**Who needs it**

A national postal operator is re-equipping its sorting hubs under a framework tender. It needs a floor-standing four-axis SCARA robot arm that lifts filled trays from one belt to another. Hub technicians do the repairs themselves.

**What it must do**

- Carry 20 kg, gripper included; the largest tray is 400 × 300 mm.
- Reach 1000 mm, and work with the tool centre as close as 350 mm to the base axis, over 300° around the base.
- Lift through at least 350 mm.
- Top speeds with full payload, one axis at a time: shoulder 300°/s, elbow 500°/s, lift 1000 mm/s, roll 600°/s.
- Keep the load at its height when power fails. A technician must be able to free it by hand.

**Limits**

- No higher than 1200 mm above its mounting plane, at any lift position.
- Base, cable entries included, inside a 350 mm square centred on the base axis.
- At most 70 kg, the limit of the hubs' lifting aid.
- Paper dust and splashes: IP54.
- Safety to ISO 10218-1.

**What it must fit**

- Steel stand: four M16 threads on a 200 mm square; two 8 mm dowels 148 mm apart, on a line 110 mm from the centre.
- Existing grippers: a clamp hub of 25 mm bore, 25 mm long.
- Separate control cabinet: 200 V servo drives and a 24 V brake supply.
- At least 20 signal lines and two 6 mm air lines, available on the outer arm.
- No cable or hose outside the moving arm, where trays could catch it.

**Service**

- Wearing parts of any joint can be changed without threading the cables anew.

**Volume and maker**

- 300 a year.
- The maker has a general machine, sheet-metal, welding and paint shop with its own assembly. Suppliers offer castings of every kind, forgings, extrusions, mouldings in plastic and rubber, gears, drives and electronics.

**Design reasoning**

**What the tray asks of each axis**

1. **Load cases.** I allow 4 kg for the lifting parts, so 24 kg moves with the tool.
   - Shoulder: 24 kg at 1 m is 24 kg m²; 10 rad/s² takes 240 N m, plus the arms' own share.
   - Elbow: 30 rad/s² is the aim.
   - Lift: 24 × 9.81 = 235 N to hold.
   - Roll: the tray has 20 × (0.4² + 0.3²) / 12 = 0.42 kg m²; 50 rad/s² takes 21 N m.

**Dividing the metre**

2. **Links of 550 and 450 mm.** Equal links would put 24 × 0.5² = 6.0 kg m² on the elbow; 450 mm makes it 4.9, or 146 N m at 30 rad/s². Links of 650 and 350 mm would load it less, but folded to 150° they reach in only to 389 mm, and the brief wants 350. With 550 and 450 the inner radius is 276 mm.

**Cables claim the middle of the joints**

3. **Hollow reducers, motors beside them.** A motor in line with the joint is simpler, but it fills the axis and pushes the harness outside. So shoulder and elbow each get a hollow 50:1 strain wave unit with its own crossed roller bearing. The motor stands upright beside it and drives it by a belt. Acetal sleeves of 38 and 28 mm bore keep the lines off the turning input shafts.

4. **Shoulder and elbow drives.** Both use a 750 W servo.
   - Shoulder, 44 to 28 teeth: 2.39 × 50 × 44/28 × 0.75 = about 140 N m rated, 420 peak. 353°/s needs 4,620 rpm of 6,000.
   - Elbow, 40 to 32 teeth: the reducer limits it to 99 N m rated, and I set the peak at 220. 564°/s needs 5,875 rpm.
   - The elbow motor stands behind the axis and balances part of the nose.

**One shaft that lifts and turns**

5. **Ball screw spline with two turning nuts.** A separate screw beside a splined shaft would lift off centre: at 85 mm, 235 N tilts the guide with 20 N m. A 25 mm shaft with screw and spline grooves lifts on its own axis and fits the gripper hub; 27.7 mm stay free below the lowest collar. A Ø20 guide rod, tied to the shaft at both ends, shares side load.

6. **Lift drive.** A 400 W servo, 20 to 40 teeth and 25 mm lead give 570 N rated and 700 peak against 235 N. 1120 mm/s needs 5,380 rpm. Without the help of friction, holding takes 235 × 0.025 / 2π / 2 = 0.47 N m of a 1.3 N m brake. The height is held only while both nuts are, so the roll motor has a brake too. One button releases both. The load then sinks against its idle motor, which resistors short. The motor gives 1.27 / 2.8 = 0.45 N m per ampere; with 5 Ω a phase, winding included, it turns at 0.47 × 3 × 5 / 0.45² = 35 rad/s. That is 70 mm/s at the load, slow enough to guide by hand. The button needs 24 V, so a battery of 2 Ah, delivered for the cabinet with a charger that keeps it full, feeds it when the supply is off. Both brakes take 0.6 A, which it gives for about three hours. It doesn't feed the brake relay, so the brakes still drop when power fails.

7. **Roll drive.** A belt alone, even at 3:1, would give 1.27 × 3 = 3.8 N m. A 50:1 strain wave gearbox gives 28 N m rated and 50 peak. The belt comes after the gearbox, so any play would reach the tray; its grooves are as wide as the belt's teeth. The peak pull is 50 / 0.0407 = 1,230 N. At 650 N a span, the slack side keeps about 35 N.

**Where a runaway axis ends**

8. **Lift stops.** I estimate 38 J at full load and speed, rotors included. Over 5 mm that is 7.6 kN on average and up to 16 kN at the peak.
   - Downward, a polyurethane tube lands on a plate that stands on six spacers over the ball nut's flange, so the load's share of the blow misses the nut's balls. The rotors' share still passes through them; that needs a test.
   - Upward, a sleeve squeezes a second tube against a steel bush, which bears on the spline nut's fixed ring and, through it, on the casting, not on the nose cover's four screws.

9. **Swing stops.** The shoulder stops at 169.5° and the elbow at 152°, both on polyurethane. They hold the peak torque (420 / 0.115 = 3.7 kN of about 17; 220 / 0.0665 = 3.3 kN of about 10) and slow impacts. A full-speed swing carries about 0.5 × 35 × 6.16² = 660 J, far beyond them. The controller must brake it. In case it fails, both joints need stops that arrest full speed and payload. Their force and path have to be worked out; the shoulder has 15° to spare at each end.

**Castings and what is bolted in**

10. **Sand-cast A356 for the structure.** Milled from solid, the second arm's tub would start as a 39 kg block (664 × 181 × 120 mm). The first arm's closed beam needs a core that a steel die can't withdraw. At 300 a year, sand casting suits both: walls of 5 and 6 mm in the arms, 9 in the pedestal and 3.5 to 4 in the covers, 1.5° draft as a rule and 2.5 mm stock on machined faces.

11. **Drives on loose plates.** Each drive sits on a 6 mm S235 plate that slides 3 mm toward its pulley to take the belt; an eccentric then tensions it. The cable sleeves have plates of their own, so tensioning doesn't move them.

**Keeping dust out while air moves**

12. **Seals.** Covers seat on metal lands or steps, so their foam is squeezed from 1.5 to 1 mm; the outer arm's long seam has rubber, squeezed from 5 to 4 mm. Lip rings close both joints, a pile ring the grooved shaft and a wiper the rod. At 400 mm stroke, shaft and rod displace (491 + 314) × 400 = 0.32 litres; it leaves through a filter breather in the rear plate, at up to 0.9 litres a second. The pressure drop has to be worked out.

**Cables and hoses**

13. **Twist.** The bundle is clamped on both sides of each joint. The shoulder has 480 mm free for 165°, or 344° a metre; the elbow 580 mm for 150°, or 259°. The lines allow 360°.

14. **Break point.** All lines to the elbow part under the shoulder lid, the earth wire at its stud and the rest at a plug panel, so the shoulder belt comes off over loose ends. The outer arm offers 25 signal lines and two 6 mm air unions.

**Making**

- Sand cast, milled, painted: pedestal, first arm, tub, shoulder lid, elbow cap, upper cover and nose cover.
- Moulded in ABS: the tower cap, 391 mm tall with 3 mm walls.
- Laser cut: motor plates, nut bridge, stop plate, flat covers, brackets (then bent), foam gaskets.
- Turned: hollow pulleys from toothed 6061 bar, collars, sleeves, thrust bush, eccentrics.
- Milled: lower link and crosshead from 6061, elbow stop block from C45.
- Sawn: polyurethane buffers.
- Bought: motors, reducers, gearbox, ball screw spline, linear bush, bearings, belts, motor pulleys, seals, connectors.

**Assembly**

1. Pedestal with cable clamp and bottom plate; shoulder reducer; first arm.
2. Shoulder pulley, motor with belt, cable sleeve, plug panel.
3. Elbow reducer and stop block; tub; elbow drive and sleeve.
4. Spline nut, linear bush and roll drive; then the bridge with ball nut and belt; then the lift motor.
5. Shaft from below, grooved end first; nose cover; rod, link, crosshead and collars.
6. Harness, clamped with the joints on their zero marks; electrical tests; covers.

**Check against the brief**

- 20 kg payload: the shoulder drive is too small at full elbow speed; bearings and structure to be worked out, then tested.
- Reach 1000 mm: met, 550 + 450. Inner radius: met, 276 mm; at 350 mm, a tray must turn its long side to the base to clear the foot.
- Swing: met, 330° for 300. Stroke: met, 400 mm for 350.
- Shoulder speed: the drive gives 353°/s, but with 20 kg and the elbow square, about 300°/s is the limit, with no margin: of the elbow's 220 N m, the payload takes 24 × 0.55 × 0.45 × 5.24² = 163. The outer arm's share has to be worked out; above 57 N m, the elbow needs more peak torque. To be tested.
- Elbow speed: missed at full payload. At 500°/s, 24 × 0.45 × 0.55 × 8.73² = 453 N m falls on the shoulder, which has 420. I estimate 415°/s at 20 kg; 564°/s is for light loads. 500°/s takes about 420 × (500 / 415)² = 610 N m, so the shoulder needs a larger reducer and motor, which add mass.
- Lift and roll speed: drives give 1120 mm/s and 684°/s; to be tested under load.
- Height: met, 1050 mm of 1200, since the tower encloses the whole travel.
- Base: met; the glands reach 152 mm from the axis, of 175.
- Mass: open. 58 kg is specified; my estimate of the pieces is 60.5 kg, to be weighed. The larger shoulder drive, the new stops and the longer lift buffers may add 9.5 kg at most, which must be checked once they are drawn.
- Holding without power: provided by two brakes; to be tested. Hand release: provided by the button, which the battery feeds while the cabinet's 24 V is off; to be tested, with the speed at which the load sinks.
- Stand: met, M16 holes on a 200 mm square, 8 mm dowels 148 mm apart and 110 mm from the centre. Gripper: met, 27.7 mm of Ø25 shaft for 25. Cabinet supply: met, 200 V motors and 24 V brakes. User lines: met, 25 for 20, and two for air.
- Enclosed harness: met up to the outlets on the outer arm, missed beyond: the gripper's own lines run outside from there, where trays could catch them. They must go through the shaft's 18 mm bore, now plugged, with slack for lift and roll.
- IP54: to be tested.
- ISO 10218-1: missed, since the swing stops don't arrest full speed; the rest to be tested.
- Service without rethreading: missed for the shoulder and elbow reducers and their lip rings, since the harness runs through them and must be drawn out. The shoulder belt comes off over loose ends; the elbow belt does so only once the lines in the outer arm are undone. I know no cheap cure, so I ask the buyer whether this is acceptable.

Trade-offs, which I accept except for the lift crash and the room at the stand:

- The lift and roll belts surround the shaft, so changing them means taking out shaft and bridge.
- The roll belt winds up by an estimated 0.01° per N m, and springs back at rest.
- A full-speed lift crash also jolts the elbow and shoulder bearings: 16 kN at 450 mm is 7.2 kN m at the elbow, less what the arm's own mass takes up. That needs a test, and the reducers must be checked after any such crash. Buffers with a longer path must lower the force; the stroke has 50 mm to spare for them.
- At full stroke the tool end is 127 mm below the mounting plane, so the stand must leave room there, and more for gripper and tray. The buyer must say whether it does.

**Open points**

The model that follows has none of these changes yet. Its release waits for:
- swing stops and lift buffers;
- the gripper lines' way, and the brake button's battery and charger;
- the larger shoulder drive, and the mass with all changes;
- the sums still to be done: the outer arm's share of the elbow's torque, bearings and structure, and the breather's pressure drop;
- the buyer's answers on service and the stand.

design.py (build123d, millimetres) builds the pieces and their assembly, and ends with product, the parts list, where each made piece names the folder of its shop programs. Its other words: bodies: what moves as one, the first standing still; joins: how the copies of a body hold; joints: a tree, each at 0 in the pose drawn; stops: copies that meet at the end of a range; couples: gears, screws, belts and cables; cables: drawn only; order: each copy with the way it comes from, and how far; show: about six seconds of the product at work; stands: false if it is held, hung or bolted down; mounted: what a wall, door or bench holds; yearly: how many are made in a year; spec: the ratings, loads, sizes and flows of such a product; drives: what moves each axis; tools: tool points with their payload. Part 1 of 4:

FILE: design.py
"""Four-axis SCARA of 1000 mm reach and 20 kg payload, with its harness inside."""

import math
from functools import cache

from build123d import *


# Heights are above the mounting plane. A plan is a ring of circles (x, y, radius), anticlockwise, joined by
# tangents; a fourth number is the radius of the arc that leads to the next circle. A level is (height, growth).

# Axes
ARM_1, ARM_2, STROKE, ROD_OFFSET = 550, 450, 400, 85
J1_RANGE, J2_RANGE, J4_RANGE = 165, 150, 360
OVERTRAVEL = 2  # from each end of the stroke to its buffer
TRAVEL = STROKE + 2 * OVERTRAVEL
J1_POSE, J2_POSE, J3_POSE = -90, 90, 3
AXIS, QUILL, ROD = [(0, 0)], [(-ARM_2, 0)], [(ROD_OFFSET - ARM_2, 0)]

# Shop sizes
STOCK = 2.5  # on machined faces of castings
DRAFT = math.tan(math.radians(1.5))
LEAD_IN, GLUE_PLAY = 0.5, 0.1
GASKET, SEAL_WASHER, GASKET_GAP = 1.5, 1.2, 1  # foam is squeezed 33%, rubber 17%
LAND_D = {3: 6, 4: 8, 5: 10}  # a bare land that stands through the gasket takes each cover screw's force and earths the cover
PITCH = {3: 0.5, 4: 0.7, 5: 0.8, 6: 1, 8: 1.25, 10: 1.5}
CLEAR = {3: 3.4, 4: 4.5, 5: 5.5, 6: 6.6, 8: 9}
CAP_HEAD = {3: (5.5, 2.5), 4: (7, 3), 5: (8.5, 4), 6: (10, 5), 8: (13, 6)}  # ISO 4762: head, key
BUTTON_HEAD = {3: (5.7, 2), 4: (7.6, 2.5)}  # ISO 7380


def polar(radius, angle, about=(0, 0)):
    return about[0] + radius * math.cos(math.radians(angle)), about[1] + radius * math.sin(math.radians(angle))


def ring(circle, count, start=0, about=(0, 0)):
    return [polar(circle / 2, start + 360 * k / count, about) for k in range(count)]


def four(a, b, about=(0, 0)):
    return [(about[0] + sa * a, about[1] + sb * b) for sa, sb in ((1, 1), (-1, 1), (-1, -1), (1, -1))]


def both_sides(points):
    return [(x, side * y) for x, y in points for side in (1, -1)]


def oblong(length, width, radius, about=(0, 0)):
    return [(x, y, radius) for x, y in four(length / 2 - radius, width / 2 - radius, about)]


# Hollow strain wave units, sizes 40 and 32, measured down from the output face
REDUCER = {
    1: dict(d=170, hub=140, shaft=59, bore=46, seat=54, flange=30, back=116, outer=ring(158, 12, 15), inner=ring(122, 16, 11.25), screw=6, end=ring(52.5, 6)),
    2: dict(d=142, hub=115, shaft=45, bore=36, seat=48, flange=22, back=100, outer=ring(132, 12, 15), inner=ring(100, 16, 11.25), screw=5, end=ring(40.5, 6)),
}
REDUCER_RATIO, REDUCER_BACK, INPUT_TOP, OUTPUT_FLOOR, DRIVE_RISE = 50, 10, 26, 12, 47
OUTPUT_Z = {1: 232, 2: 428}
SEAT_Z = {j: OUTPUT_Z[j] - REDUCER[j]["seat"] for j in (1, 2)}
DRIVE_Z = {j: OUTPUT_Z[j] + DRIVE_RISE for j in (1, 2)}  # underside of the motor plate
SEAM_Z, SEAM_GAP, SEAL_SPIGOT = {1: 216, 2: 407}, 3, 2
SEAL, SEAL_LIP = {1: (192, 201.5), 2: (152, 161.5)}, (0.5, 1.5)  # the lip stands at the bore, 3.5 inside the cast edge of the neck
MARK_LENGTH, MARK_D = 9, 2

# Servo motors
MOTOR = dict.fromkeys((1, 2), dict(side=80, length=107, pilot=70, holes=ring(90, 4, 45), shaft=19, out=35, key=6)) | {
    3: dict(side=60, length=120, pilot=50, holes=ring(70, 4, 45), shaft=14, out=30, key=5),
    4: dict(side=80, length=97, pilot=70, holes=ring(90, 4, 45), shaft=14, out=30, key=5),
}
MOTOR_FLANGE, MOTOR_PILOT, MOTOR_PLUG, MOTOR_PLUG_HEIGHT = 8, 3, 10, 12
# Strain wave gearbox of J4, size 20, measured from the seat of its flange
GEARBOX = dict(pilot=72, nose=20, flange=93, thick=10, holes=ring(82, 6, 30), length=28, output=54, out=28, ends=ring(32, 8, 22.5), thread=11)
GEARBOX_RATIO, GEARBOX_WEB = 50, 11

# Belt stages: pitch line over the tips, the groove's depth, its root radius or width, its tip radius, the belt's back
# 5 is HTD 5M. 8 is S8M in the groove without backlash, which is just as wide as the belt's tooth, because no reducer follows it
BELT_FORM = {5: dict(line=0.57, depth=2.2, root=1.6, tip=0.5, back=1.7), 8: dict(line=0.69, depth=2.83, width=5.2, tip=0.75, back=2.25)}
GROOVE_FLANK = 6
BELT_PITCH = {1: 5, 2: 5, 3: 5, 4: 8}
TEETH = {1: (44, 28), 2: (40, 32), 3: (40, 20), 4: (32, 32)}  # driven, motor
BELT_LENGTH, CENTRES = {1: 330, 2: 330, 3: 420, 4: 912}, {1: 73.9, 2: 74.7, 3: 134.1, 4: 328}
BELT_WIDTH = {1: 15, 2: 15, 3: 15, 4: 20}
PULLEY_WIDTH = {j: width + 2 for j, width in BELT_WIDTH.items()}
PULLEY_PILOT, PULLEY_HUB, PULLEY_LEAD_IN = 3, 7, 1
PULLEY_Z = {1: OUTPUT_Z[1] + INPUT_TOP - PULLEY_PILOT, 2: OUTPUT_Z[2] + INPUT_TOP - PULLEY_PILOT, 3: 475, 4: 442.5}

# Pedestal
FOOT, FOOT_CLIP, FOOT_TOP, FOOT_PAD, FOOT_PAD_FROM, FOOT_R = 268, 33, 21, 4, 84, 5
FOOT_BOLTS, FOOT_BOLT_D, FOOT_SPOT_D, FOOT_SPOT_Z = four(100, 100), 18, 34, 19
FOOT_DOWELS, FOOT_DOWEL_D = [(-110, -74), (-110, 74)], 8
BARREL = [(122, FOOT_TOP), (119, 167), (118, 167.3), (117.9, 171), (104.5, 199.5), (102, 200), (101.3, SEAM_Z[1] + SEAL_SPIGOT + STOCK)]
BARREL_WALL, BARREL_FILLET, DECK = 9, 8, {1: 14, 2: 12}
LUG_REACH, LUG_WIDTH, LUG_KNEE, LUG_ROOT = 133, 20, 199, (110, 178)
REAR_X, REAR_WALL, REAR_PAD, REAR_TOP = 105, 13, 152, 163
REAR_Z, REAR_PLATE, REAR_WINDOW, REAR_THICK = 92, (148, 136), (116, 116), 3
REAR_SCREWS, REAR_STEP = [(y, z) for y in (-68, 68) for z in (-60, 0, 60)], 6  # the gasket lies in a step round the window
GLANDS, GLAND_THREAD = [(0, 3), (0, -39)], 25
BASE_AIR, BREATHER, AIR_THREAD = [(14, 44), (36, 44)], [(-14, 44)], 12
BOTTOM_OPENING, BOTTOM_STEP, BOTTOM_RECESS, BOTTOM_Z, BOTTOM_THICK, BOTTOM_SCREWS = 180, 194, 214, 6, 2, ring(202, 6, 30)
PLUG_THREAD, PLUG_HEAD, PLUG_SPOT, PLUG_LENGTH = 10, 14, 18, 5.5  # M10x1; the reducers are greased for life, so these are leak test ports
EARTH_STUD, EARTH_THREAD = [(0, 70)], 8.5  # under the deck
BASE_PLUG_ANGLE, BASE_PLUG_Z, BASE_PLUG_SEAT = -68, 173, 113
PORT_POCKET_R, PORT_POCKET_D, PORT_POCKET_TOP = 97, 12, 180  # the port ends in a cored pocket outside the reducer's seat

# First arm
PARTING_Z, ARM_WALL, SHOULDER_TOP, SHOULDER_KNEE, SHOULDER_HEEL = 346, 6, 407, 266, 226
SHOULDER = [(0, 0, 105), (-56, -96, 28, 260), (56, -96, 28)]
SHOULDER_UNDER = [(0, 0, 70), (-42, -76, 10, 260), (42, -76, 10)]
SHOULDER_IN_TOP, SHOULDER_IN_KNEE, NECK_R, NECK_TOP, NECK_RECESS = 3.2, 2.5, 101, (292, 206.2), (186, 226)
KNEE_BLEND, HEEL_BLEND = 3, 2.5
HUB_R, HUB_TOP_R, HUB_LOW_R, HUB_LOW = 85, 81.4, 82.5, 270
BEAM = [(20, 101.4, 277), (540, 83.4, 288)]  # station, half width, underside
BEAM_TOP, BEAM_CREASE, BEAM_BLEND = 398, 375, 5
KEEL = [(60, 50, 250), (350, 40, 287)]
ARM_PADS, ARM_PAD, ARM_PAD_TOP = [(0, 166), (0, 366)], 21, 408
SIDE_PAD, SIDE_PAD_X, SIDE_PAD_Z, SIDE_PAD_HOLES = (86, 27), 106.5, 269.5, [(-30, 0), (30, 0)]
STOP_Y, STOP_RIB, STOP_REACH, STOP_BUSH = -115, 22, 126, (20, 16, 3)  # side, height, corner
STOP_PIN, STOP_PIN_PRESS, STOP_BOSS, STOP_BOSS_TOP = (12, 60), 11.98, 22, 270
SHOULDER_PLUG_Z, SHOULDER_PLUG_SEAT = 279, 126
SHOULDER_LID_SCREWS = [(68.5, -107), (-68.5, -107), (93, 13), (-93, 13), (0, 94)]
LID_Z, LID_CROWN, LID_DOME, LID_DOME_Y, LID_WALL, LID_SEAT, LID_NOTCH = SHOULDER_TOP + GASKET_GAP, 32, 400, -20, 4, 4, 14
CAP_Z, CAP_TILT, CAP_D, CAP_RIM, CAP_CROWN, CAP_WALL, CAP_SCREWS = 287, 7, 165, 3, 18, 4, ring(150, 4)
CAP_OPENING, CAP_STEP, CAP_FLANGE, CAP_SEAT, CAP_SPOT = 132, 143, 13, 3, 9
FLOOR_HOLE, FLOOR_SPOT = {1: 80, 2: 66}, {1: 136, 2: 114}

# Stop of J2: a block on the reducer's flange, whose tooth runs in a groove of the second arm's neck, between two buffers
J2_STOP, TRACK_R, TRACK_WIDTH, TRACK_RELIEF, TRACK_Z = J2_RANGE + 2, 66.5, 12, (13, 414), 428
BLOCK_RADII, BLOCK_SPAN, BLOCK_FOOT, BLOCK_SHOULDER, BLOCK_HEIGHT = (59, 70.5), 94, 5, (24, 11), 25  # the shoulder: width, height
TOOTH_FROM, TOOTH_FLANK = 61.5, 14  # each flank is slanted so that it meets its buffer flat
BLOCK_SCREWS, BLOCK_DOWELS, BLOCK_DOWEL = REDUCER[2]["outer"][7:11], [polar(sum(BLOCK_RADII) / 2, angle) for angle in (-120, -60)], 16
BLOCK_SLOT = 1  # the first dowel places the block and bears the blow; the second stands in a slot and only clocks it
TRACK_END, TRACK_BUFFER = J2_STOP + TOOTH_FLANK, (11, 19, 2)  # across, along, corner
TRACK_POCKET = TRACK_RELIEF[0], TRACK_BUFFER[1] + GLUE_PLAY, 3  # it backs the buffer, and leaves it room to bulge
TRACK_BUFFERS = [Rot(0, 0, side * TRACK_END) * Pos(TRACK_R, 0) for side in (1, -1)]

# Motor plates, about the motor's axis, with x pointing away from the driven pulley
PLATE, POST_D, POST_SPOT, POST_WEB, POST_THREAD = 6, 14, 20, 6, 10.5
FEED_RIB, FEED_RIB_END = (15, 10), -50  # width and height over the floor; it ends over the neck
SLOT_TRAVEL = 6  # 3 toward the pulley to put the belt on; an eccentric on a fifth post then tensions it
CAM_D, CAM_THROW, CAM_SPIGOT, CAM_HEX, CAM_HEIGHT = 12, 2, 6.5, 14, 12
PLATE_POSTS = dict.fromkeys((1, 2), both_sides([(-22, 56), (22, 48)])) | {3: both_sides([(6, 55), (46, 55)]), 4: four(25, 55)}
CAM_POST = {1: (0, 53), 2: (0, 53), 3: (46, 0), 4: (-62, 0)}
DRIVE_PLATE = [(-35, -35, 5), (-25, -48, 8), (25, -48, 8), (35, -35, 5), (35, 35, 5), (25, 48, 8), (-25, 48, 8), (-35, 35, 5)]
DRIVE_EARS = (22, 128, 8, (-22, 0))
LIFT_PLATE = [(-26, -26, 5), (3, -55, 8), (49, -55, 8), (49, 55, 8), (3, 55, 8), (-26, 26, 5)]
ROLL_PLATE = [(-111, -28, 6), (-28, -55, 8), (28, -55, 8), (39, -25, 6), (39, 25, 6), (28, 55, 8), (-28, 55, 8), (-111, 28, 6)]
PLATE_Z = DRIVE_Z | {3: 498, 4: PULLEY_Z[4] + PULLEY_WIDTH[4] + 1 - PULLEY_PILOT + GEARBOX["out"] - PLATE}

# Cable sleeves on plates of their own, which stay on the joint's axis, and the harness's clamps
SLEEVE_POSTS, SLEEVE_SPOT, SLEEVE_PLATE_GAP = both_sides([(30, 71)]), 16, 4
SLEEVE_PLATE = [(0, 0, 33), (-14, -47, 8), (30, -71, 7), (30, 71, 7), (-14, 47, 8)]
SLEEVE_PILOT, SLEEVE_FLANGE, SLEEVE_SCREWS = 44, (60, 4), ring(52, 3, 60)
SLEEVE = {1: (43, 38, 129), 2: (32, 28, 121)}  # outside, bore, length under the flange
GUIDE_SHEET, GUIDE_BEND, GUIDE_WIDTH, GUIDE_TOE, GUIDE_HOLE, GUIDE_GATE = 1.5, 2, 44, 21, 32, 12
GUIDE_WEB, GUIDE_HEIGHT, BASE_GUIDE_WEB, BASE_GUIDE_HEIGHT, BASE_GUIDE_EYE = 33, {1: 95, 2: 45}, 26, 55, (-74, 40)
GUIDE_SCREWS, BASE_GUIDE_SCREWS = ([(-x, web + 14), (x, web + 14)] for x, web in ((9, GUIDE_WEB), (6, BASE_GUIDE_WEB)))
ELBOW_GUIDE_Y, BEAM_GUIDE_Y, ELBOW_GUIDE_EYE, ELBOW_GUIDE_TOE, ELBOW_GUIDE_SCREWS = 68, 136, 46, 15, [(-12, 9), (12, 9)]
GROMMET, GROMMET_NECK, HARNESS_D, FAIRLEAD_BORE = (38, 2), 8, {1: 24, 2: 22}, 27
HOLDER_POST, HOLDER_HEIGHT, HOLDER_BORE, HOLDER_WIDTH = (0, 55), 70, 18, 8
EARTH_POST = {1: (-77, -8), 2: (-40, -62)}

# Plug panel: it lies flat in the shoulder, so that every plug stands under the lid's opening and pulls straight up
BREAK_PANEL = [(66, 42, 9), (56, 68, 13), (16, 130, 8), (-16, 130, 8), (-56, 68, 13), (-66, 42, 9)]
BREAK_POSTS, STANDOFF = [(66, 42), (38, 69), (-38, 69), (-66, 42)], (7, 60, 8)  # across flats, length, stud
BREAK_Z = DRIVE_Z[1] + STANDOFF[1]
BREAK_AIR, MOTOR_PLUGS, LINE_PLUGS = [(56, 68), (-56, 68)], [(0, 72)], [(30, 43), (-30, 43)]
# Each socket with its plug: the body under the panel, the flange, half the pitch of its screws, and the plug's height
CRIMP_PLUG = dict(body=(33, 20, 14), flange=(52, 22, 6), ears=22, top=36)  # 5 x 3 poles at 6.35
SUB_PLUG = dict(body=(27, 10.4, 10), flange=(39.2, 12.5, 6), ears=16.65, top=46)  # D-sub, shell size A
CUTOUT_PLAY, CRIMP_LATCH, SUB_HOOD = 0.5, (4, 8, 22), (40, 16, 16, 20)  # the hood: length, width, height of its shoulders, outlet

# Boards and connector panel
BOARD, BOARD_THICK, BOARD_HOLES, BOARD_SPACER = (64, 38), 1.6, four(28, 15), 6
BRAKE_BOARD_X = -96
PANEL_SHEET, PANEL_BEND, PANEL_Y, PANEL_HEIGHT, PANEL_DEPTH, PANEL_TOE = 3, 3.5, 52, 110, 92, 100
PANEL_MIDDLE, PANEL_EARTH = 54, (13, -44)
PANEL_ROWS = {"power": -44, "signal": -24, "board": 7, "battery": 41}
PANEL_EARS, PANEL_UNIT = [(-30, 0), (30, 0)], (52, 17, 18)
BATTERY_PLUGS, BRAKE_PLUGS = {"battery": (-14, 9), "encoders": (0, -9)}, {"supply": (0, -9), "J4 brake": (-16, 9), "J3 brake": (-3, 9), "button": (14, 9)}
PLUG_HEIGHT = 7

# Second arm
BODY = [(-451, 0, 70, 3500), (55, 0, 88, 3500)]
TUB_BOTTOM, TUB_TOP, TUB_LEAN, TUB_WALL, TUB_FLOOR = 432, 526, math.tan(math.radians(3.5)), 5, 438
BEAD, BEAD_PROUD, BEAD_SHEET = 4, 1.3, 5
COVER_Z, COVER_LEAN, COVER_WALL = TUB_TOP + BEAD, math.tan(math.radians(3)), 4
COVER_STATIONS, COVER_SCREW_INSET, RECESS_TOP, RECESS = (-480, -336, -195, -52, 91), 9, 496, (14.5, 11)
TUB_NECK_R, TUB_KEEL = 81, [(-300, 30, 432.5), (-60, 42, 418)]
NOSE_X, NOSE_PAD, NOSE_PAD_TOP, NOSE_THREAD, NOSE_HOLES = -520, 34, 474, 5, four(10, 12.5, (0, 451.5))
NOSE_BOSS = 13  # from the nose pad's face to the back of the boss that keeps its holes blind
ROOF_X, ROOF_Z, ROOF_ALONG, ROOF_ACROSS, ROOF_NOSE = -60, 638, 1600, 265, 577
CROWN = [(55, 0, 76, 2000), (-42, 70, 9), (-90, 22, 9), (-90, -22, 9), (-42, -70, 9, 2000)]
CROWN_X, CROWN_Z, CROWN_ALONG, CROWN_ACROSS = 10, 654, 750, 300
USER_X, USER_PAD, USER_TOP, USER_PANEL, USER_WINDOW, USER_THICK = -191.5, (77, 110), 637, (67, 100), (56, 72), 3
USER_SCREWS, USER_AIR, USER_SOCKET, USER_BUTTON = four(27, 43), [(-14.5, 4), (14.5, 4)], (0, -22), (0, 24)
USER_Z = USER_TOP + GASKET_GAP
SOCKET_CUTOUT, SOCKET_FLANGE, SOCKET_EARS, BUTTON_THREAD = (42, 11.4), (59, 21), 23.5, 12  # D-sub, shell size B
TOWER = [(-450, 0, 48.3), (-338, 0, 54.6)]
COLLAR_TOP, COLLAR_GROW, COLLAR_LEDGE = 658, 10.6, 10
TOWER_Z, TOWER_BAND, TOWER_STEP, TOWER_TOP, TOWER_GROW, TOWER_WALL = COLLAR_TOP + GASKET_GAP, 696, 703, 1050, 8, 3
TOWER_LEAN, TOWER_ROUND, TOWER_EDGE = math.tan(math.radians(1.1)), (50, 38), 4.5
TOWER_SCREWS = [(-502.4, 0), (-279.3, 0)] + both_sides([(-427, 53.8), (-343, 58.5)])
TOWER_RECESS, TOWER_FOOT, TOWER_CORNER = 7, 4, 2  # inside corners of the band; outside they are one wall more
NOSE_COVER = [(-449, 0, 50.5), (-320, -31, 21), (-320, 31, 21)]
NOSE_COVER_STEP = [(-450, 0, 41.5), (-362, 0, 42.5)]
NOSE_SEAT, NOSE_STEPS, NOSE_LIP, NOSE_WALL = 428, (411, 396, 386), 4.5, 3.5
NOSE_FLANGE, NOSE_LEDGE = (424, 1), (394, -3)  # levels
COVER_THREAD = {"bottom": 7.5, "rear": 8.5, "lid": 10, "cap": 8.5, "nose": 7.5, "tower": 7.5, "user": 6.5}  # blind, so that none passes a gasket
NOSE_SCREWS, NOSE_SCREW_SEAT = both_sides([(-449, 45.5), (-310, 40)]), 422

# Quill: ball screw spline, 25 mm shaft and lead
SHAFT_D, SHAFT_BORE, LEAD, TIP_Z, SHAFT_TOP = 25, 18, 25, 272, 1021
TOOL_FLAT, RACE_R, RACE_FROM = (9.5, 20.5, 1), 2, 335
# Two hardened dowels drive the spline nut: they are pressed into the J4 pulley between its screws, and stand in slots of the nut's end
SPLINE_CIRCLE, PULLEY_DOWEL, PULLEY_DOWEL_SEAT = 36, 20, 12  # the circle of screws and dowels; a dowel's length, and its depth in the pulley
NUT_SLOT, NUT_SLOT_DEPTH = 1, PULLEY_DOWEL - PULLEY_DOWEL_SEAT + 1  # radial room, so that the pilot alone centres the pulley
SPLINE_NUT = dict(d=58, flange=76, holes=ring(67, 6), rotor=46, ends=ring(SPLINE_CIRCLE, 6), dowels=ring(SPLINE_CIRCLE, 2, 90), bottom=400)
BALL_NUT = dict(d=66, flange=86, holes=ring(76, 6, 30), rotor=52, ends=ring(40, 6), top=548)
NUT_FLANGE, NUT_PULLEY_BORE = 7, 28
NOSE_RELIEF = SPLINE_NUT["flange"] + 2, NOSE_SEAT - NUT_FLANGE - 1  # milled in the nose cover's bosses: size, floor
BUSH = dict(d=32, length=42, flange=54, thick=8, holes=ring(43, 4, 45))  # LMF20UU
BRIDGE_Z, BRIDGE_THICK = 500, 12
BRIDGE = [(-54, 0, 7), (0, 0, 46), (28, -54, 8), (48, -54, 8), (48, 54, 8), (28, 54, 8), (0, 0, 46)]
DOWEL_D, DOWEL_PRESS, DOWEL_SLIP = 5, 4.98, 5.02
BRIDGE_SCREWS, BRIDGE_DOWELS = [(-54, 0), (48, 54), (48, -54)], both_sides([(28, 54)])
ROD_D, ROD_BOTTOM, ROD_SOCKET = 20, 304, 12
LINK_Z, LINK_THICK, LINK_BOSS, LINK_WIDTH, LINK_END, LINK_BLEND = 310, 20, 65, 32, 111, 7
LINK_SLIT, LINK_PINCH, CROSSHEAD_BOSS, CROSSHEAD_WIDTH = 2, 102, 60, 30
BEARING, BEARING_Z, BEARING_SHOULDER, CIRCLIP = (25, 47, 12), 4, 42, (49.5, 1.85)  # 6005; DIN 472 groove
BEARING_SEAT = BEARING[1] - 0.02  # 47 N7
COLLAR_D, COLLAR_THICK, COLLAR_NOSE, COLLAR_PLAY, COLLAR_PINCH, COLLAR_SLIT = 44, 10, 31, 0.3, 17, 1.5
SNAP_WIRE, SNAP_POCKET = 2, (27.2, 2.2)  # DIN 7993 A25, caught in the back of each outer collar
BUFFER = (43, 25.6, 3)
# Each end of the travel takes the 38 J of full load and speed in 5 mm of polyurethane, with 16 kN at most
# Downward, a tube of 90 Shore A lands on a plate that stands over the ball nut, on the screws of its flange
DROP_BUFFER, STOP_PLATE, STOP_SPACER = (44, 25.6, 15), (88, 28, 12), (8, 5.3, 30)
STOP_PLATE_Z = BRIDGE_Z + BRIDGE_THICK + NUT_FLANGE + STOP_SPACER[2]
COLLAR_STACK = COLLAR_PLAY + COLLAR_THICK
# Upward, the stop sleeve slides in the nose cover and squeezes a tube of 65 Shore D against the thrust bush, which bears on the spline nut's ring and so on the tub
STOP_SLEEVE_Z, STOP_SLEEVE, STOP_SLEEVE_FLOOR = LINK_Z + LINK_THICK + COLLAR_STACK + BUFFER[2] + J3_POSE, (41, 38, 28), 3  # outside, inside, shaft's way
STOP_LIP, STOP_LIP_SEAT, SLIDE_PLAY = (43.5, 1.5), (44, 387.5), 0.1  # the sleeve hangs by its lip
THRUST_FLANGE, THRUST_HUB = (58, 5.5), 12.5
THRUST_Z = SPLINE_NUT["bottom"] - THRUST_FLANGE[1]
THRUST_SEAT = THRUST_FLANGE[0] + 0.4, THRUST_Z - GASKET_GAP
RISE_BUFFER = (37, 27, THRUST_Z - THRUST_HUB - STOP_SLEEVE_Z - STOP_SLEEVE_FLOOR)
CROSSHEAD_Z = STOP_PLATE_Z + STOP_PLATE[2] + TRAVEL - J3_POSE + DROP_BUFFER[2] + COLLAR_STACK
SNAP_INSET = SNAP_POCKET[1] - SNAP_WIRE / 2
SNAP_Z = LINK_Z - COLLAR_STACK + SNAP_INSET, CROSSHEAD_Z + LINK_THICK + COLLAR_STACK - SNAP_INSET
SHAFT_WIPER = (21, 33, 15)  # its pile presses on the bottom of the grooves
ROD_WIPER, NOSE_FLOOR = (20, 28, 5), 10

UP = (Align.CENTER, Align.CENTER, Align.MIN)
CUT, KEEP = Mode.SUBTRACT, Mode.INTERSECT
REAR = Plane(origin=(REAR_X, 0, REAR_Z), x_dir=(0, 1, 0), z_dir=(1, 0, 0))
PANEL = Plane(origin=(REAR_X, -PANEL_Y, REAR_Z), x_dir=(-1, 0, 0), z_dir=(0, 1, 0))
NOSE = Plane(origin=(NOSE_X, 0, 0), x_dir=(0, -1, 0), z_dir=(-1, 0, 0))
CAP_SEAM = Plane(Pos(0, ARM_1, CAP_Z) * Rot(180 + CAP_TILT, 0, 0))
BASE_GUIDE = Plane(origin=(*BASE_GUIDE_EYE, SEAT_Z[1] - DECK[1]), x_dir=(1, 0, 0), z_dir=(0, 0, -1))
BEAM_GUIDE = Plane(origin=(0, BEAM_GUIDE_Y, BREAK_Z), x_dir=(0, 0, -1), z_dir=(0, -1, 0))
ELBOW_GUIDE = Plane(origin=(0, ARM_1 - ELBOW_GUIDE_Y, SEAT_Z[2] - DECK[2]), x_dir=(0, 0, -1), z_dir=(0, 1, 0))


def radial(angle, radius, z):
    """The plane that looks outward from the J1 axis."""
    return Plane(origin=(*polar(radius, angle), z), x_dir=(*polar(1, angle + 90), 0), z_dir=(*polar(1, angle), 0))


BASE_PLUG, SHOULDER_PLUG = radial(BASE_PLUG_ANGLE, BASE_PLUG_SEAT, BASE_PLUG_Z), radial(-90, SHOULDER_PLUG_SEAT, SHOULDER_PLUG_Z)
SIDE_PADS = [radial(angle, SIDE_PAD_X, SIDE_PAD_Z) for angle in (0, 180)]


# Sketches


def legs(circles, grow=0):
    """The plan as a chain of (start, end, centre); a straight leg has no centre."""
    joints = []
    for a, b in zip(circles, circles[1:] + circles[:1]):
        span, heading = math.dist(a[:2], b[:2]), math.degrees(math.atan2(b[1] - a[1], b[0] - a[0]))
        if len(a) > 3:
            near, far = a[3] - a[2], a[3] - b[2]
            centre = polar(near, heading + math.degrees(math.acos((near**2 + span**2 - far**2) / (2 * near * span))), a)
            angles = [math.degrees(math.atan2(c[1] - centre[1], c[0] - centre[0])) for c in (a, b)]
        else:
            centre, angles = None, [heading - math.degrees(math.acos((a[2] - b[2]) / span))] * 2
        joints.append((polar(a[2] + grow, angles[0], a), polar(b[2] + grow, angles[1], b), centre))
    chain = []
    for circle, before, after in zip(circles, joints[-1:] + joints, joints):
        chain += [(before[1], after[0], circle[:2])] * (circle[2] + grow > 0) + [after]
    return chain


def plan(circles, grow=0, z=0, on=Plane.XY):
    edges = []
    for start, end, centre in legs(circles, grow):
        if centre:
            a, b = (math.degrees(math.atan2(p[1] - centre[1], p[0] - centre[0])) for p in (start, end))
            middle = polar(math.dist(start, centre), a + (b - a) % 360 / 2, centre)
            edges.append(Edge.make_three_point_arc(*((*p, z) for p in (start, middle, end))))
        else:
            edges.append(Edge.make_line((*start, z), (*end, z)))
    return on * Face(Wire(edges))


def plans(circles, *levels, on=Plane.XY):
    return [plan(circles, grow, z, on) for z, grow in levels]


def drafted(circles, z0, z1, grow=0, on=Plane.XY):
    """Two plans, the second smaller by the draft."""
    return plans(circles, (z0, grow), (z1, grow - abs(z1 - z0) * DRAFT), on=on)


def profile(points, on=Plane.XZ, rounds=()):
    """A polygon, by default in (radius, height); rounds: (corner's number, radius)."""
    face = Face(Wire.make_polygon(points))
    for number, radius in rounds:
        face = face.fillet_2d(radius, [face.vertices().sort_by_distance((*points[number], 0))[0]])
    return on * face


def on_body(x, inset):
    """The point at this station that lies so far inside the second arm's outline."""
    nose, tail = BODY
    side = next(centre for start, end, centre in legs(BODY) if centre[1] < -nose[2])
    centre, radius = (nose, nose[2]) if x < nose[0] else (tail, tail[2]) if x > tail[0] else (side, nose[3])
    return x, round(centre[1] + math.sqrt((radius - inset) ** 2 - (x - centre[0]) ** 2), 1)


def shifted(points, by):
    return [(x + by[0], y + by[1], *rest) for x, y, *rest in points]


def tip_d(teeth, pitch):
    return teeth * pitch / math.pi - 2 * BELT_FORM[pitch]["line"]


@cache
def groove(pitch):
    """With the pulley's tip at x = 0. HTD has a round root and flared flanks; each flank of S8M is an arc about the other's point on the pitch line."""
    form = BELT_FORM[pitch]
    if "root" in form:
        return plan([(form["root"] - form["depth"], 0, form["root"]), (form["root"], 0, form["root"] + form["depth"] * math.sin(math.radians(GROOVE_FLANK)))])
    with BuildSketch() as gap:
        with Locations((-form["depth"], 0)):
            Rectangle(form["depth"] + form["line"], pitch, align=(Align.MIN, Align.CENTER))
        for point in both_sides([(form["line"], form["width"] / 2)]):
            with Locations(point):
                Circle(form["width"], mode=KEEP)
    return gap.face()


@cache
def toothed(teeth, pitch):
    """The section of a pulley, with rounded tips."""
    tip = tip_d(teeth, pitch) / 2
    with BuildSketch() as section:
        Circle(tip)
        add([Rot(0, 0, 360 * k / teeth) * Pos(tip, 0) * groove(pitch) for k in range(teeth)], mode=CUT)
        fillet([v for v in section.vertices() if math.hypot(v.X, v.Y) > tip - 0.01], BELT_FORM[pitch]["tip"])
    return section.face()


def arc_slot(radius, width, middle, span):
    with BuildSketch() as slot:
        SlotArc(Edge.make_circle(radius, start_angle=middle - span / 2, end_angle=middle + span / 2), width)
    return slot.face()


def motor_posts(j):
    """The posts of a motor's plate, the eccentric's last, about the driven pulley's axis."""
    return shifted([*PLATE_POSTS[j], CAM_POST[j]], (CENTRES[j], 0))


def in_shoulder(points):
    return [(across, -along) for along, across in points]


COVER_SCREWS = both_sides([on_body(x, COVER_SCREW_INSET) for x in COVER_STATIONS])
BASE_GUIDE_HOLES = shifted([(across, -along) for across, along in BASE_GUIDE_SCREWS], BASE_GUIDE_EYE)
ELBOW_GUIDE_HOLES, BEAM_GUIDE_HOLES = ([(across, on.origin.Y + along * on.z_dir.Y) for across, along in ELBOW_GUIDE_SCREWS] for on in (ELBOW_GUIDE, BEAM_GUIDE))
# Posts: places, height, thread, spot face
SHOULDER_POSTS = [
    (in_shoulder(motor_posts(1)), DRIVE_Z[1], 5, POST_SPOT),
    (BREAK_POSTS + in_shoulder(SLEEVE_POSTS) + [EARTH_POST[1]], DRIVE_Z[1], 4, POST_SPOT),
]
TUB_POSTS = [(shifted(motor_posts(j), (AXIS if j == 2 else QUILL)[0]), PLATE_Z[j], 5, POST_SPOT) for j in (2, 3, 4)]
TUB_POSTS += [(SLEEVE_POSTS + [EARTH_POST[2]], DRIVE_Z[2], 4, SLEEVE_SPOT)]
BRIDGE_POSTS = shifted(BRIDGE_SCREWS + BRIDGE_DOWELS, QUILL[0])


# Features


def boss(points, d, z0, z1, d1=None, mode=Mode.ADD, on=Plane.XY):
    """Cylinders, or cones from d at z0 to d1 at z1."""
    (low, d_low), (high, d_high) = sorted([(z0, d), (z1, d1 or d)])
    with Locations(*[on.location * Pos(x, y, low) for x, y in points]):
        if d1:
            Cone(d_low / 2, d_high / 2, high - low, align=UP, mode=mode)
        else:
            Cylinder(d / 2, high - low, align=UP, mode=mode)


def hole(points, d, z0, z1, d1=None, on=Plane.XY):
    boss(points, d, z0, z1, d1, CUT, on)


def seat(points, d, mouth, floor, on=Plane.XY):
    """A bore with a lead-in at its mouth."""
    hole(points, d, mouth, floor, on=on)
    hole(points, d + 2 * LEAD_IN, mouth, mouth + math.copysign(LEAD_IN, floor - mouth), d, on)


def tapped(points, size, mouth, depth, on=Plane.XY):
    """Blind threads, drilled three pitches deeper; the depth is signed."""
    hole(points, size, mouth, mouth + depth, on=on)
    hole(points, round(size - PITCH[size], 1), mouth, mouth + depth + math.copysign(3 * PITCH[size], depth), on=on)


def block(xs, ys, zs, mode=Mode.ADD, on=Plane.XY):
    with Locations(on.location * Pos(*(sum(ends) / 2 for ends in (xs, ys, zs)))):
        Box(*(abs(b - a) for a, b in (xs, ys, zs)), mode=mode)


def posts(points, floor, top):
    """Left standing in a cored room."""
    hole(points, POST_D + 0.4 + (top - floor) * DRAFT, floor - 1, top + STOCK, POST_D)


def web(start, end, floor, top):
    """A rib that is left standing in a cored room."""
    loft(drafted([(*start, POST_WEB / 2), (*end, POST_WEB / 2)], floor - 1, top, (top - floor) * DRAFT / 2), ruled=True, mode=CUT)


def face_off(z0, z1):
    block((-900, 900), (-900, 900), (z0, z1), CUT)


def dome(x, y, top, radius, mode):
    """A ball whose highest point is given."""
    with Locations((x, y, top - radius)):
        Sphere(radius, rotation=(0, 90, 0), mode=mode)


def vault(x, top, along, across, wall, mode=Mode.ADD):
    """A roof that is curved both ways, with its highest point given."""
    hinge = Axis((x, 0, top - along), (0, 1, 0))
    arch = Plane(origin=(x, 0, top - across), x_dir=(0, 0, -1), z_dir=(1, 0, 0)) * Face(Wire.make_circle(across - wall))
    revolve(arch.rotate(hinge, -22), hinge, 40, mode=mode)


def zero_mark(point, seam, way):
    hole([point], MARK_D + 0.8, seam - way * 2 * STOCK, seam + way * MARK_LENGTH, MARK_D)


def edges_at(part, z):
    return [e for e in part.edges() if abs(e.bounding_box().min.Z - z) < 0.01 and abs(e.bounding_box().max.Z - z) < 0.01]


def blend(part, radius):
    """Rounds the junction of the last feature."""
    if radius:
        fillet(part.edges(Select.NEW), radius)


def crown_edges(part, at):
    """The outline of the face that lies nearest to a point."""
    return min(part.faces(), key=lambda f: f.distance_to(at)).outer_wire().edges()


# Castings: each is its skin, less its cored room, less what is machined


@cache
def pedestal_skin():
    edge, clip, pad = FOOT / 2 - FOOT_R, FOOT / 2 - FOOT_CLIP - 2, FOOT_PAD_FROM + FOOT_R
    corners = [(sx * a, sy * b, FOOT_R) for sx, sy in four(1, 1) for a, b in ((edge, clip), (clip, edge))[:: sx * sy]]
    root, top = BARREL[0][0], BARREL[-1][1]
    with BuildPart() as p:
        loft(drafted(corners, FOOT_PAD, FOOT_TOP), ruled=True)
        fillet(edges_at(p, FOOT_TOP), 2)
        for angle in range(0, 360, 90):
            pad_plan = [(edge, clip, FOOT_R), (clip, edge, FOOT_R), (pad, edge, FOOT_R), (pad, pad, FOOT_R), (edge, pad, FOOT_R)]
            loft(drafted(pad_plan, FOOT_PAD, -STOCK, on=Plane(Rot(0, 0, angle))), ruled=True)
        boss(both_sides([(0, edge - 4)]), 14, FOOT_PAD, -STOCK, 13)
        skirt = root + BARREL_FILLET + 0.5
        revolve(profile([(0, FOOT_TOP - 2), (skirt, FOOT_TOP - 2), (skirt, FOOT_TOP), *BARREL, (0, top)], rounds=[(3, BARREL_FILLET), (6, 8), (7, 1.5)]), Axis.Z)
        # Flat for the rear plate
        loft(drafted(oblong(40, REAR_PAD + 6, 4, (REAR_X + STOCK - 16, 0)), FOOT_TOP - 1, REAR_TOP), ruled=True)
        block((REAR_X + STOCK, FOOT), (-REAR_PAD, REAR_PAD), (FOOT_TOP, REAR_TOP), CUT)
        # Stop lug of J1
        add(stop_lug())
        blend(p, 2)
        zero_mark((0, -BARREL[-1][0] - 0.5), SEAM_Z[1], -1)
    return p.part


@cache
def stop_lug():
    top = BARREL[-1][1]
    with BuildPart() as p:
        loft(drafted(oblong(40, LUG_WIDTH + 1, 3, (20 - LUG_REACH, 0)), LUG_ROOT[1], top), ruled=True)
        slope = [(-LUG_REACH - 1, LUG_KNEE), (-LUG_REACH - 1, LUG_ROOT[1] - 1), (-LUG_ROOT[0], LUG_ROOT[1] - 1)]
        extrude(profile(slope), LUG_WIDTH, both=True, mode=CUT)
        fillet([e for e in p.edges(Select.LAST) if LUG_ROOT[1] + 1 < e.bounding_box().max.Z < LUG_KNEE + 1], 2)
    return p.part


@cache
def pedestal_room():
    under, unit = SEAT_Z[1] - DECK[1], REDUCER[1]
    wide, narrow, pilot = BARREL[0][0] - BARREL_WALL, BARREL[1][0] - BARREL_WALL, unit["d"] / 2 - STOCK
    mouth, waist = BOTTOM_OPENING / 2, unit["back"] / 2 + 4
    with BuildPart() as p:
        outline = [(0, -10), (mouth, -10), (mouth, FOOT_TOP - 3), (wide, FOOT_TOP - 3), (narrow, under), (waist, under)]
        outline += [(waist, SEAT_Z[1] + STOCK), (pilot, SEAT_Z[1] + STOCK), (pilot, SEAM_Z[1] + 10), (0, SEAM_Z[1] + 10)]
        revolve(profile(outline, rounds=[(3, 5), (4, 8), (7, 2)]), Axis.Z)
        block((REAR_X - REAR_WALL, FOOT), (-FOOT, FOOT), (0, under + 1), CUT)
        extrude(plan(oblong(*REAR_WINDOW, 8), z=STOCK + 4, on=REAR), -REAR_WALL - 20)
        boss([polar(PORT_POCKET_R, BASE_PLUG_ANGLE)], PORT_POCKET_D + 1, under - 2, PORT_POCKET_TOP, PORT_POCKET_D)
    return p.part


def plug_thread(on, reach):
    hole(AXIS, PLUG_THREAD, 0, -PLUG_LENGTH - 2, on=on)
    hole(AXIS, PLUG_THREAD - 1, 0, -reach, on=on)


def make_pedestal():
    unit, top = REDUCER[1], SEAM_Z[1] + SEAL_SPIGOT
    with BuildPart() as p:
        add(pedestal_skin())
        add(pedestal_room(), mode=CUT)
        # Foot: M16 bolts on a 200 mm square, two 8 H7 dowels
        face_off(-10, 0)
        hole(FOOT_BOLTS, FOOT_BOLT_D, 0, FOOT_TOP)
        hole(FOOT_BOLTS, FOOT_SPOT_D, FOOT_SPOT_Z, FOOT_TOP + 9)
        hole(FOOT_DOWELS, FOOT_DOWEL_D, 0, FOOT_TOP + 3)
        hole(AXIS, BOTTOM_RECESS, 0, BOTTOM_Z)
        hole(AXIS, BOTTOM_STEP, 0, BOTTOM_Z + GASKET_GAP)
        tapped(BOTTOM_SCREWS, 4, BOTTOM_Z, COVER_THREAD["bottom"])
        tapped(EARTH_STUD, 4, SEAT_Z[1] - DECK[1], EARTH_THREAD)
        # Reducer seat and the spigot of the seal
        face_off(top, top + 10)
        revolve(profile([(SEAL[1][0] / 2, SEAM_Z[1]), (FOOT, SEAM_Z[1]), (FOOT, top), (SEAL[1][0] / 2, top)]), Axis.Z, mode=CUT)
        seat(AXIS, unit["d"] + 0.04, top, SEAT_Z[1])
        hole(unit["outer"], unit["screw"], SEAT_Z[1], SEAT_Z[1] - DECK[1] - 1)
        hole(BASE_GUIDE_HOLES, 4, SEAT_Z[1], SEAT_Z[1] - DECK[1] - 1)
        block((REAR_X, FOOT), (-REAR_PAD, REAR_PAD), (FOOT_TOP, REAR_TOP), CUT)
        extrude(plan(oblong(*REAR_WINDOW, 8), REAR_STEP, on=REAR), -GASKET_GAP, mode=CUT)
        tapped(REAR_SCREWS, 4, 0, -COVER_THREAD["rear"], REAR)
        hole(AXIS, PLUG_SPOT, 0, 12, on=BASE_PLUG)
        plug_thread(BASE_PLUG, BASE_PLUG_SEAT - PORT_POCKET_R)
    return p.part


def beam_section(y, half, under, wall=0):
    """Crowned top, a bevel and a crease on each side, and a crease at the parting."""
    right = [(half - 20, under + 18, 18 - wall), (half - wall, PARTING_Z, 0), (half - 16, BEAM_CREASE - 5, 12 - wall), (half - 34, BEAM_TOP - 24, 20 - wall, 700)]
    left = [(-c[0], *c[1:3]) for c in reversed(right)]
    return plan(right + left[:-1] + [(*left[-1], 1500)], on=Plane.XZ.offset(-y))


def keel_section(y, half, under, wall=0):
    return plan([(half, 305, 8), (-half, 305, 8), (18 - half, under + 14, 14), (half - 18, under + 14, 14)], -wall, on=Plane.XZ.offset(-y))


def shoulder_sections(wall=0, past=0):
    top = LID_Z + STOCK + past
    levels = (SHOULDER_KNEE + wall / 2, -SHOULDER_IN_KNEE - wall), (PARTING_Z, -wall), (top, -SHOULDER_IN_TOP - wall)
    return [plan(SHOULDER_UNDER, 0, SHOULDER_HEEL + 1.5 * wall), *plans(SHOULDER, *levels)]


@cache
def shoulder_box():
    with BuildPart() as p:
        loft(shoulder_sections(), ruled=True)
        fillet(edges_at(p, SHOULDER_KNEE), KNEE_BLEND)
    return p.part


@cache
def first_arm_skin():
    neck, elbow = SEAM_Z[1] + SEAM_GAP - STOCK, [(0, ARM_1)]
    with BuildPart() as p:
        boss(AXIS, 2 * NECK_R, neck, NECK_TOP[0], NECK_TOP[1], on=Plane(Rot(0, 0, 90)))
        for side in SIDE_PADS:
            reach = (SIDE_PAD[0] - SIDE_PAD[1]) / 2
            loft(drafted([(-reach, 0, SIDE_PAD[1] / 2), (reach, 0, SIDE_PAD[1] / 2)], -20, 0, 0.5, side), ruled=True)
            blend(p, 2.5)
        add(shoulder_box())
        fillet([e for e in p.edges(Select.NEW) if e.center().Y < -SIDE_PAD[0] / 2 - 3], HEEL_BLEND)
        add(elbow_hub())
        loft([beam_section(*row) for row in BEAM], ruled=True)
        # The blends run out at the crease of the parting
        junction = p.edges(Select.NEW)
        for above in True, False:
            fillet([e for e in junction if (e.center().Z > PARTING_Z) == above], BEAM_BLEND)
        loft([keel_section(*row) for row in KEEL], ruled=True)
        for pad in ARM_PADS:
            loft(plans(oblong(ARM_PAD, ARM_PAD, 5, pad), (BEAM_TOP - 4, 1.5), (ARM_PAD_TOP + STOCK, -0.3)), ruled=True)
            blend(p, 2)
        # Rib that carries the stop bush of J1
        loft(drafted(oblong(STOP_RIB + 1, 40, 3, (0, 20 - STOP_REACH)), SHOULDER_KNEE, neck), ruled=True)
        fillet([e for e in p.edges(Select.NEW) if e.bounding_box().size.Z > 1], 2)
        hole(AXIS, NECK_RECESS[0], neck, NECK_RECESS[1], NECK_RECESS[0] - 4)
        hole(AXIS, PLUG_SPOT, 0, 6, PLUG_SPOT + 1, SHOULDER_PLUG)
        zero_mark((-NECK_R - 0.6, 0), SEAM_Z[1] + SEAM_GAP, 1)
        zero_mark((-HUB_TOP_R - 0.7, ARM_1), SEAM_Z[2], -1)
    return p.part

@cache
def elbow_hub():
    top = SEAM_Z[2] + SEAL_SPIGOT + STOCK
    with BuildPart() as p:
        levels = (HUB_LOW, HUB_LOW_R), (PARTING_Z, HUB_R), (top, HUB_TOP_R)
        loft([Pos(0, ARM_1, z) * Rot(0, 0, 90) * Face(Wire.make_circle(r)) for z, r in levels], ruled=True)
        block((-100, 100), (-100, 100), (STOCK, 50), CUT, CAP_SEAM)
    return p.part


@cache
def first_arm_room():
    floor, under, unit, elbow = OUTPUT_Z[1] + OUTPUT_FLOOR + STOCK, SEAT_Z[2] - DECK[2], REDUCER[2], [(0, ARM_1)]
    with BuildPart() as hub:
        boss(elbow, 2 * (HUB_LOW_R - ARM_WALL), HUB_LOW, under)
        loft([beam_section(*row, ARM_WALL) for row in BEAM], ruled=True)
        boss(elbow, 2 * HUB_R - 6, under, SEAM_Z[2], mode=CUT)
        boss(AXIS, 2 * HUB_R - 6, -CAP_FLANGE, 50, mode=CUT, on=CAP_SEAM)
        boss(AXIS, CAP_OPENING - 2 * STOCK, -CAP_FLANGE - 2, STOCK + 4, on=CAP_SEAM)
        boss(elbow, unit["back"] + 6, under - 1, SEAT_Z[2] + 5)
        boss(elbow, unit["d"] - 2 * STOCK, SEAT_Z[2] + STOCK, SEAM_Z[2] + 10)
    with BuildPart() as p:
        loft(shoulder_sections(ARM_WALL, 4), ruled=True)
        boss(AXIS, 2 * (NECK_R - ARM_WALL), floor, SHOULDER_KNEE + 8)
        add(hub.part)
        loft([keel_section(*row, ARM_WALL) for row in KEEL], ruled=True)
        face_off(0, floor)
        boss(AXIS, FLOOR_HOLE[1], NECK_RECESS[1] - 4, floor + 1)
        boss(AXIS, REDUCER[1]["hub"] - 2 * STOCK, NECK_RECESS[1] - 4, OUTPUT_Z[1] - STOCK)
        # Posts for the plates and the earth lug, and bosses for the stop pin and the lid's screws
        hole([(0, STOP_Y)], STOP_BOSS + 1.5, floor - 1, STOP_BOSS_TOP, STOP_BOSS)
        for points, z, size, spot_d in SHOULDER_POSTS:
            posts(points, floor, z)
        front, _, rear, _, cam = in_shoulder(motor_posts(1))
        for end in front, rear:
            web(cam, end, floor, DRIVE_Z[1] - 4)
        hole(AXIS, PLUG_SPOT + 2, 0, -PLUG_LENGTH, on=SHOULDER_PLUG)
        for x, y in SHOULDER_LID_SCREWS:
            outward = polar(12, math.degrees(math.atan2(y, x)), (x, y))
            extrude(plan([(x, y, 6.5), (*outward, 9)], z=SHOULDER_TOP - 18), 30, mode=CUT)
    return p.part


def make_first_arm():
    elbow, neck, top, floor = [(0, ARM_1)], SEAM_Z[1] + SEAM_GAP, SEAM_Z[2] + SEAL_SPIGOT, OUTPUT_Z[1] + OUTPUT_FLOOR
    with BuildPart() as p:
        add(first_arm_skin())
        add(first_arm_room(), mode=CUT)
        # Seat on the J1 reducer
        face_off(0, neck)
        seat(AXIS, REDUCER[1]["hub"] + 0.04, NECK_RECESS[1], OUTPUT_Z[1])
        hole(AXIS, FLOOR_SPOT[1], floor, floor + 2 * STOCK)
        hole(REDUCER[1]["inner"], CLEAR[6], OUTPUT_Z[1], floor)
        seat([(0, STOP_Y)], STOP_PIN_PRESS, neck, neck + STOP_PIN[1] - STOP_BUSH[1])
        # Shoulder
        block((-150, 150), (-150, 120), (SHOULDER_TOP, SHOULDER_TOP + 10), CUT)
        boss(SHOULDER_LID_SCREWS, LAND_D[4], SHOULDER_TOP, LID_Z)
        tapped(SHOULDER_LID_SCREWS, 4, LID_Z, -COVER_THREAD["lid"])
        for points, z, size, spot_d in SHOULDER_POSTS:
            hole(points, spot_d, z, z + 2 * STOCK)
            tapped(points, size, z, -POST_THREAD)
        plug_thread(SHOULDER_PLUG, 16)
        for side in SIDE_PADS:
            tapped(SIDE_PAD_HOLES, 6, 0, -7, side)
        hole(ARM_PADS, 2 * ARM_PAD, ARM_PAD_TOP, ARM_PAD_TOP + 10)
        tapped(ARM_PADS, 6, ARM_PAD_TOP, -8)
        # Seat of the J2 reducer
        hole(elbow, 2 * HUB_R, top, top + 10)
        rebate = [(SEAL[2][0] / 2, SEAM_Z[2]), (HUB_R, SEAM_Z[2]), (HUB_R, top), (SEAL[2][0] / 2, top)]
        revolve(profile(rebate, Plane.XZ.offset(-ARM_1)), Axis((0, ARM_1, 0), (0, 0, 1)), mode=CUT)
        seat(elbow, REDUCER[2]["d"] + 0.04, top, SEAT_Z[2])
        hole(shifted(REDUCER[2]["outer"], elbow[0]), 5, SEAT_Z[2], SEAT_Z[2] - DECK[2] - 1)
        hole(ELBOW_GUIDE_HOLES, 4, SEAT_Z[2], SEAT_Z[2] - DECK[2] - 1)
        # Slanted seat of the elbow cap
        hole(AXIS, 2 * HUB_R + 2, 0, 10, on=CAP_SEAM)
        hole(AXIS, CAP_STEP, 0, -GASKET_GAP, on=CAP_SEAM)
        seat(AXIS, CAP_OPENING, -GASKET_GAP, -CAP_FLANGE - 1, CAP_SEAM)
        tapped(CAP_SCREWS, 4, 0, -COVER_THREAD["cap"], CAP_SEAM)
    return p.part


@cache
def shoulder_lid_form(wall=0):
    """The lid's skin, or with a wall the hollow under it."""
    grow = -SHOULDER_IN_TOP - 1 - 1.5 * wall
    with BuildPart() as p:
        loft(plans(SHOULDER, (-STOCK, grow), (LID_CROWN + 2, grow - 3.5)), ruled=True)
        dome(0, LID_DOME_Y, LID_CROWN - wall, LID_DOME, KEEP)
        if wall:
            for screw_at in SHOULDER_LID_SCREWS:
                loft(drafted([(*end, LID_NOTCH / 2 + wall) for end in lid_notch(*screw_at)], LID_CROWN, -STOCK - 1, LID_CROWN * DRAFT), ruled=True, mode=CUT)
        else:
            fillet(crown_edges(p, (0, LID_DOME_Y, LID_CROWN)), 2)
            for screw_at in SHOULDER_LID_SCREWS:
                loft(drafted([(*end, LID_NOTCH / 2) for end in lid_notch(*screw_at)], LID_CROWN, LID_SEAT, LID_CROWN * DRAFT - 0.1), ruled=True, mode=CUT)
    return p.part


def lid_notch(x, y):
    """From a screw out through the lid's wall."""
    about = (math.copysign(SHOULDER[2][0], x), SHOULDER[2][1]) if y < 0 else (0, 0)
    return (x, y), polar(14, math.degrees(math.atan2(y - about[1], x - about[0])), (x, y))


def make_shoulder_lid():
    with BuildPart() as p:
        add(shoulder_lid_form())
        add(shoulder_lid_form(LID_WALL), mode=CUT)
        face_off(-10, 0)
        hole(SHOULDER_LID_SCREWS, CLEAR[4], 0, LID_SEAT)
    return p.part


@cache
def elbow_cap_form(wall=0):
    rise = CAP_CROWN - CAP_RIM
    radius = ((CAP_D / 2) ** 2 + rise**2) / (2 * rise)
    with BuildPart() as p:
        d = CAP_OPENING - 2 * wall if wall else CAP_D + 0.2
        boss(AXIS, d, -STOCK, CAP_CROWN + 1, d - 1.5)
        dome(0, 0, CAP_CROWN - wall, radius, KEEP)
    return p.part


def make_elbow_cap():
    with BuildPart() as p:
        add(elbow_cap_form())
        add(elbow_cap_form(CAP_WALL), mode=CUT)
        face_off(-10, 0)
        hole(CAP_SCREWS, CAP_SPOT, CAP_SEAT, CAP_CROWN)
        hole(CAP_SCREWS, CLEAR[4], 0, CAP_SEAT)
    return p.part


def tub_sections(floor, top, wall=0):
    return plans(BODY, *((z, (z - TUB_TOP) * TUB_LEAN - wall) for z in (floor, top)))


def recess_plan(x, y, radius):
    """A screw's channel, open to the side of the second arm."""
    about = BODY[0] if x < BODY[0][0] else BODY[1] if x > BODY[1][0] else (x, 0)
    return [(x, y, radius), (*polar(16, math.degrees(math.atan2(y - about[1], x - about[0])), (x, y)), radius + 0.5)]


@cache
def tub_skin():
    neck = SEAM_Z[2] + SEAM_GAP - STOCK
    with BuildPart() as p:
        loft(tub_sections(TUB_BOTTOM, COVER_Z + STOCK), ruled=True)
        fillet(edges_at(p, TUB_BOTTOM), 2.5)
        boss(AXIS, 2 * TUB_NECK_R + 1.5, TUB_BOTTOM + 1, neck, 2 * TUB_NECK_R)
        blend(p, 2)
        loft([plan([(half + 8, 436, 1), (-half - 8, 436, 1), (10 - half, under + 2, 2), (half - 10, under + 2, 2)], on=Plane.YZ.offset(x)) for x, half, under in TUB_KEEL], ruled=True)
        loft(drafted(NOSE_COVER, TUB_BOTTOM + 1, NOSE_SEAT - STOCK, NOSE_FLANGE[1] + 0.5), ruled=True)
        pad = oblong(NOSE_PAD, NOSE_PAD_TOP - TUB_BOTTOM - 1, 6, (0, (NOSE_PAD_TOP + TUB_BOTTOM + 1) / 2))
        loft(drafted(pad, -12, 0, 0.3, NOSE), ruled=True)
        blend(p, 2)
        for x, y in COVER_SCREWS:
            loft(plans(recess_plan(x, y, RECESS[1] / 2), (TUB_BOTTOM - 1, (RECESS[0] - RECESS[1]) / 2), (RECESS_TOP, 0)), ruled=True, mode=CUT)
        zero_mark((0, -TUB_NECK_R - 0.5), SEAM_Z[2] + SEAM_GAP, 1)
    return p.part


@cache
def tub_room():
    top, floor = COVER_Z + STOCK + 4, OUTPUT_Z[2] + OUTPUT_FLOOR + STOCK
    with BuildPart() as p:
        loft(tub_sections(TUB_FLOOR, top, TUB_WALL), ruled=True)
        fillet(edges_at(p, TUB_FLOOR), 4)
        # Bosses and ribs
        for x, y in COVER_SCREWS:
            loft(plans(recess_plan(x, y, RECESS[0] / 2 + 4.5), (TUB_FLOOR - 1, 0), (top + 1, -4)), ruled=True, mode=CUT)
        loft(drafted(oblong(2 * NOSE_BOSS, NOSE_PAD, 6, (NOSE_X, 0)), TUB_FLOOR - 1, NOSE_PAD_TOP), ruled=True, mode=CUT)
        for points, z, *_ in TUB_POSTS + [(BRIDGE_POSTS, BRIDGE_Z)]:
            posts(points, TUB_FLOOR, z)
        for points, z in [(points[:4], z) for points, z, *_ in TUB_POSTS[1:3]] + [(SLEEVE_POSTS, DRIVE_Z[2])]:
            for x, y in points:
                web((x, y), (x, math.copysign(100, y)), TUB_FLOOR, z - 4)
        front, _, rear, _, cam = motor_posts(2)
        for end in front, rear:
            web(cam, end, TUB_FLOOR, DRIVE_Z[2] - 4)
        web(TUB_POSTS[1][0][-1], TUB_POSTS[2][0][-1], TUB_FLOOR, TUB_FLOOR + 24)
        # Two low ribs, through which the neck's risers feed the posts' feet while the casting freezes
        for x, y in TUB_POSTS[1][0][:2]:
            loft(drafted([(end, y, FEED_RIB[0] / 2) for end in (x, FEED_RIB_END)], TUB_FLOOR - 1, TUB_FLOOR + FEED_RIB[1]), ruled=True, mode=CUT)
        hole(NOSE_SCREWS, 12, TUB_FLOOR - 1, TUB_FLOOR + 2.5, 11)
        hole(AXIS, FLOOR_SPOT[2] + 6, TUB_FLOOR - 1, floor, FLOOR_SPOT[2] + 2)
        boss(AXIS, FLOOR_HOLE[2], OUTPUT_Z[2] - 5, floor + 1)
        boss(AXIS, REDUCER[2]["hub"] - 2 * STOCK, SEAM_Z[2] - 4, OUTPUT_Z[2] - STOCK)
        boss(QUILL, SPLINE_NUT["d"] - 2 * STOCK, NOSE_SEAT - STOCK - 4, TUB_FLOOR + 1)
    return p.part
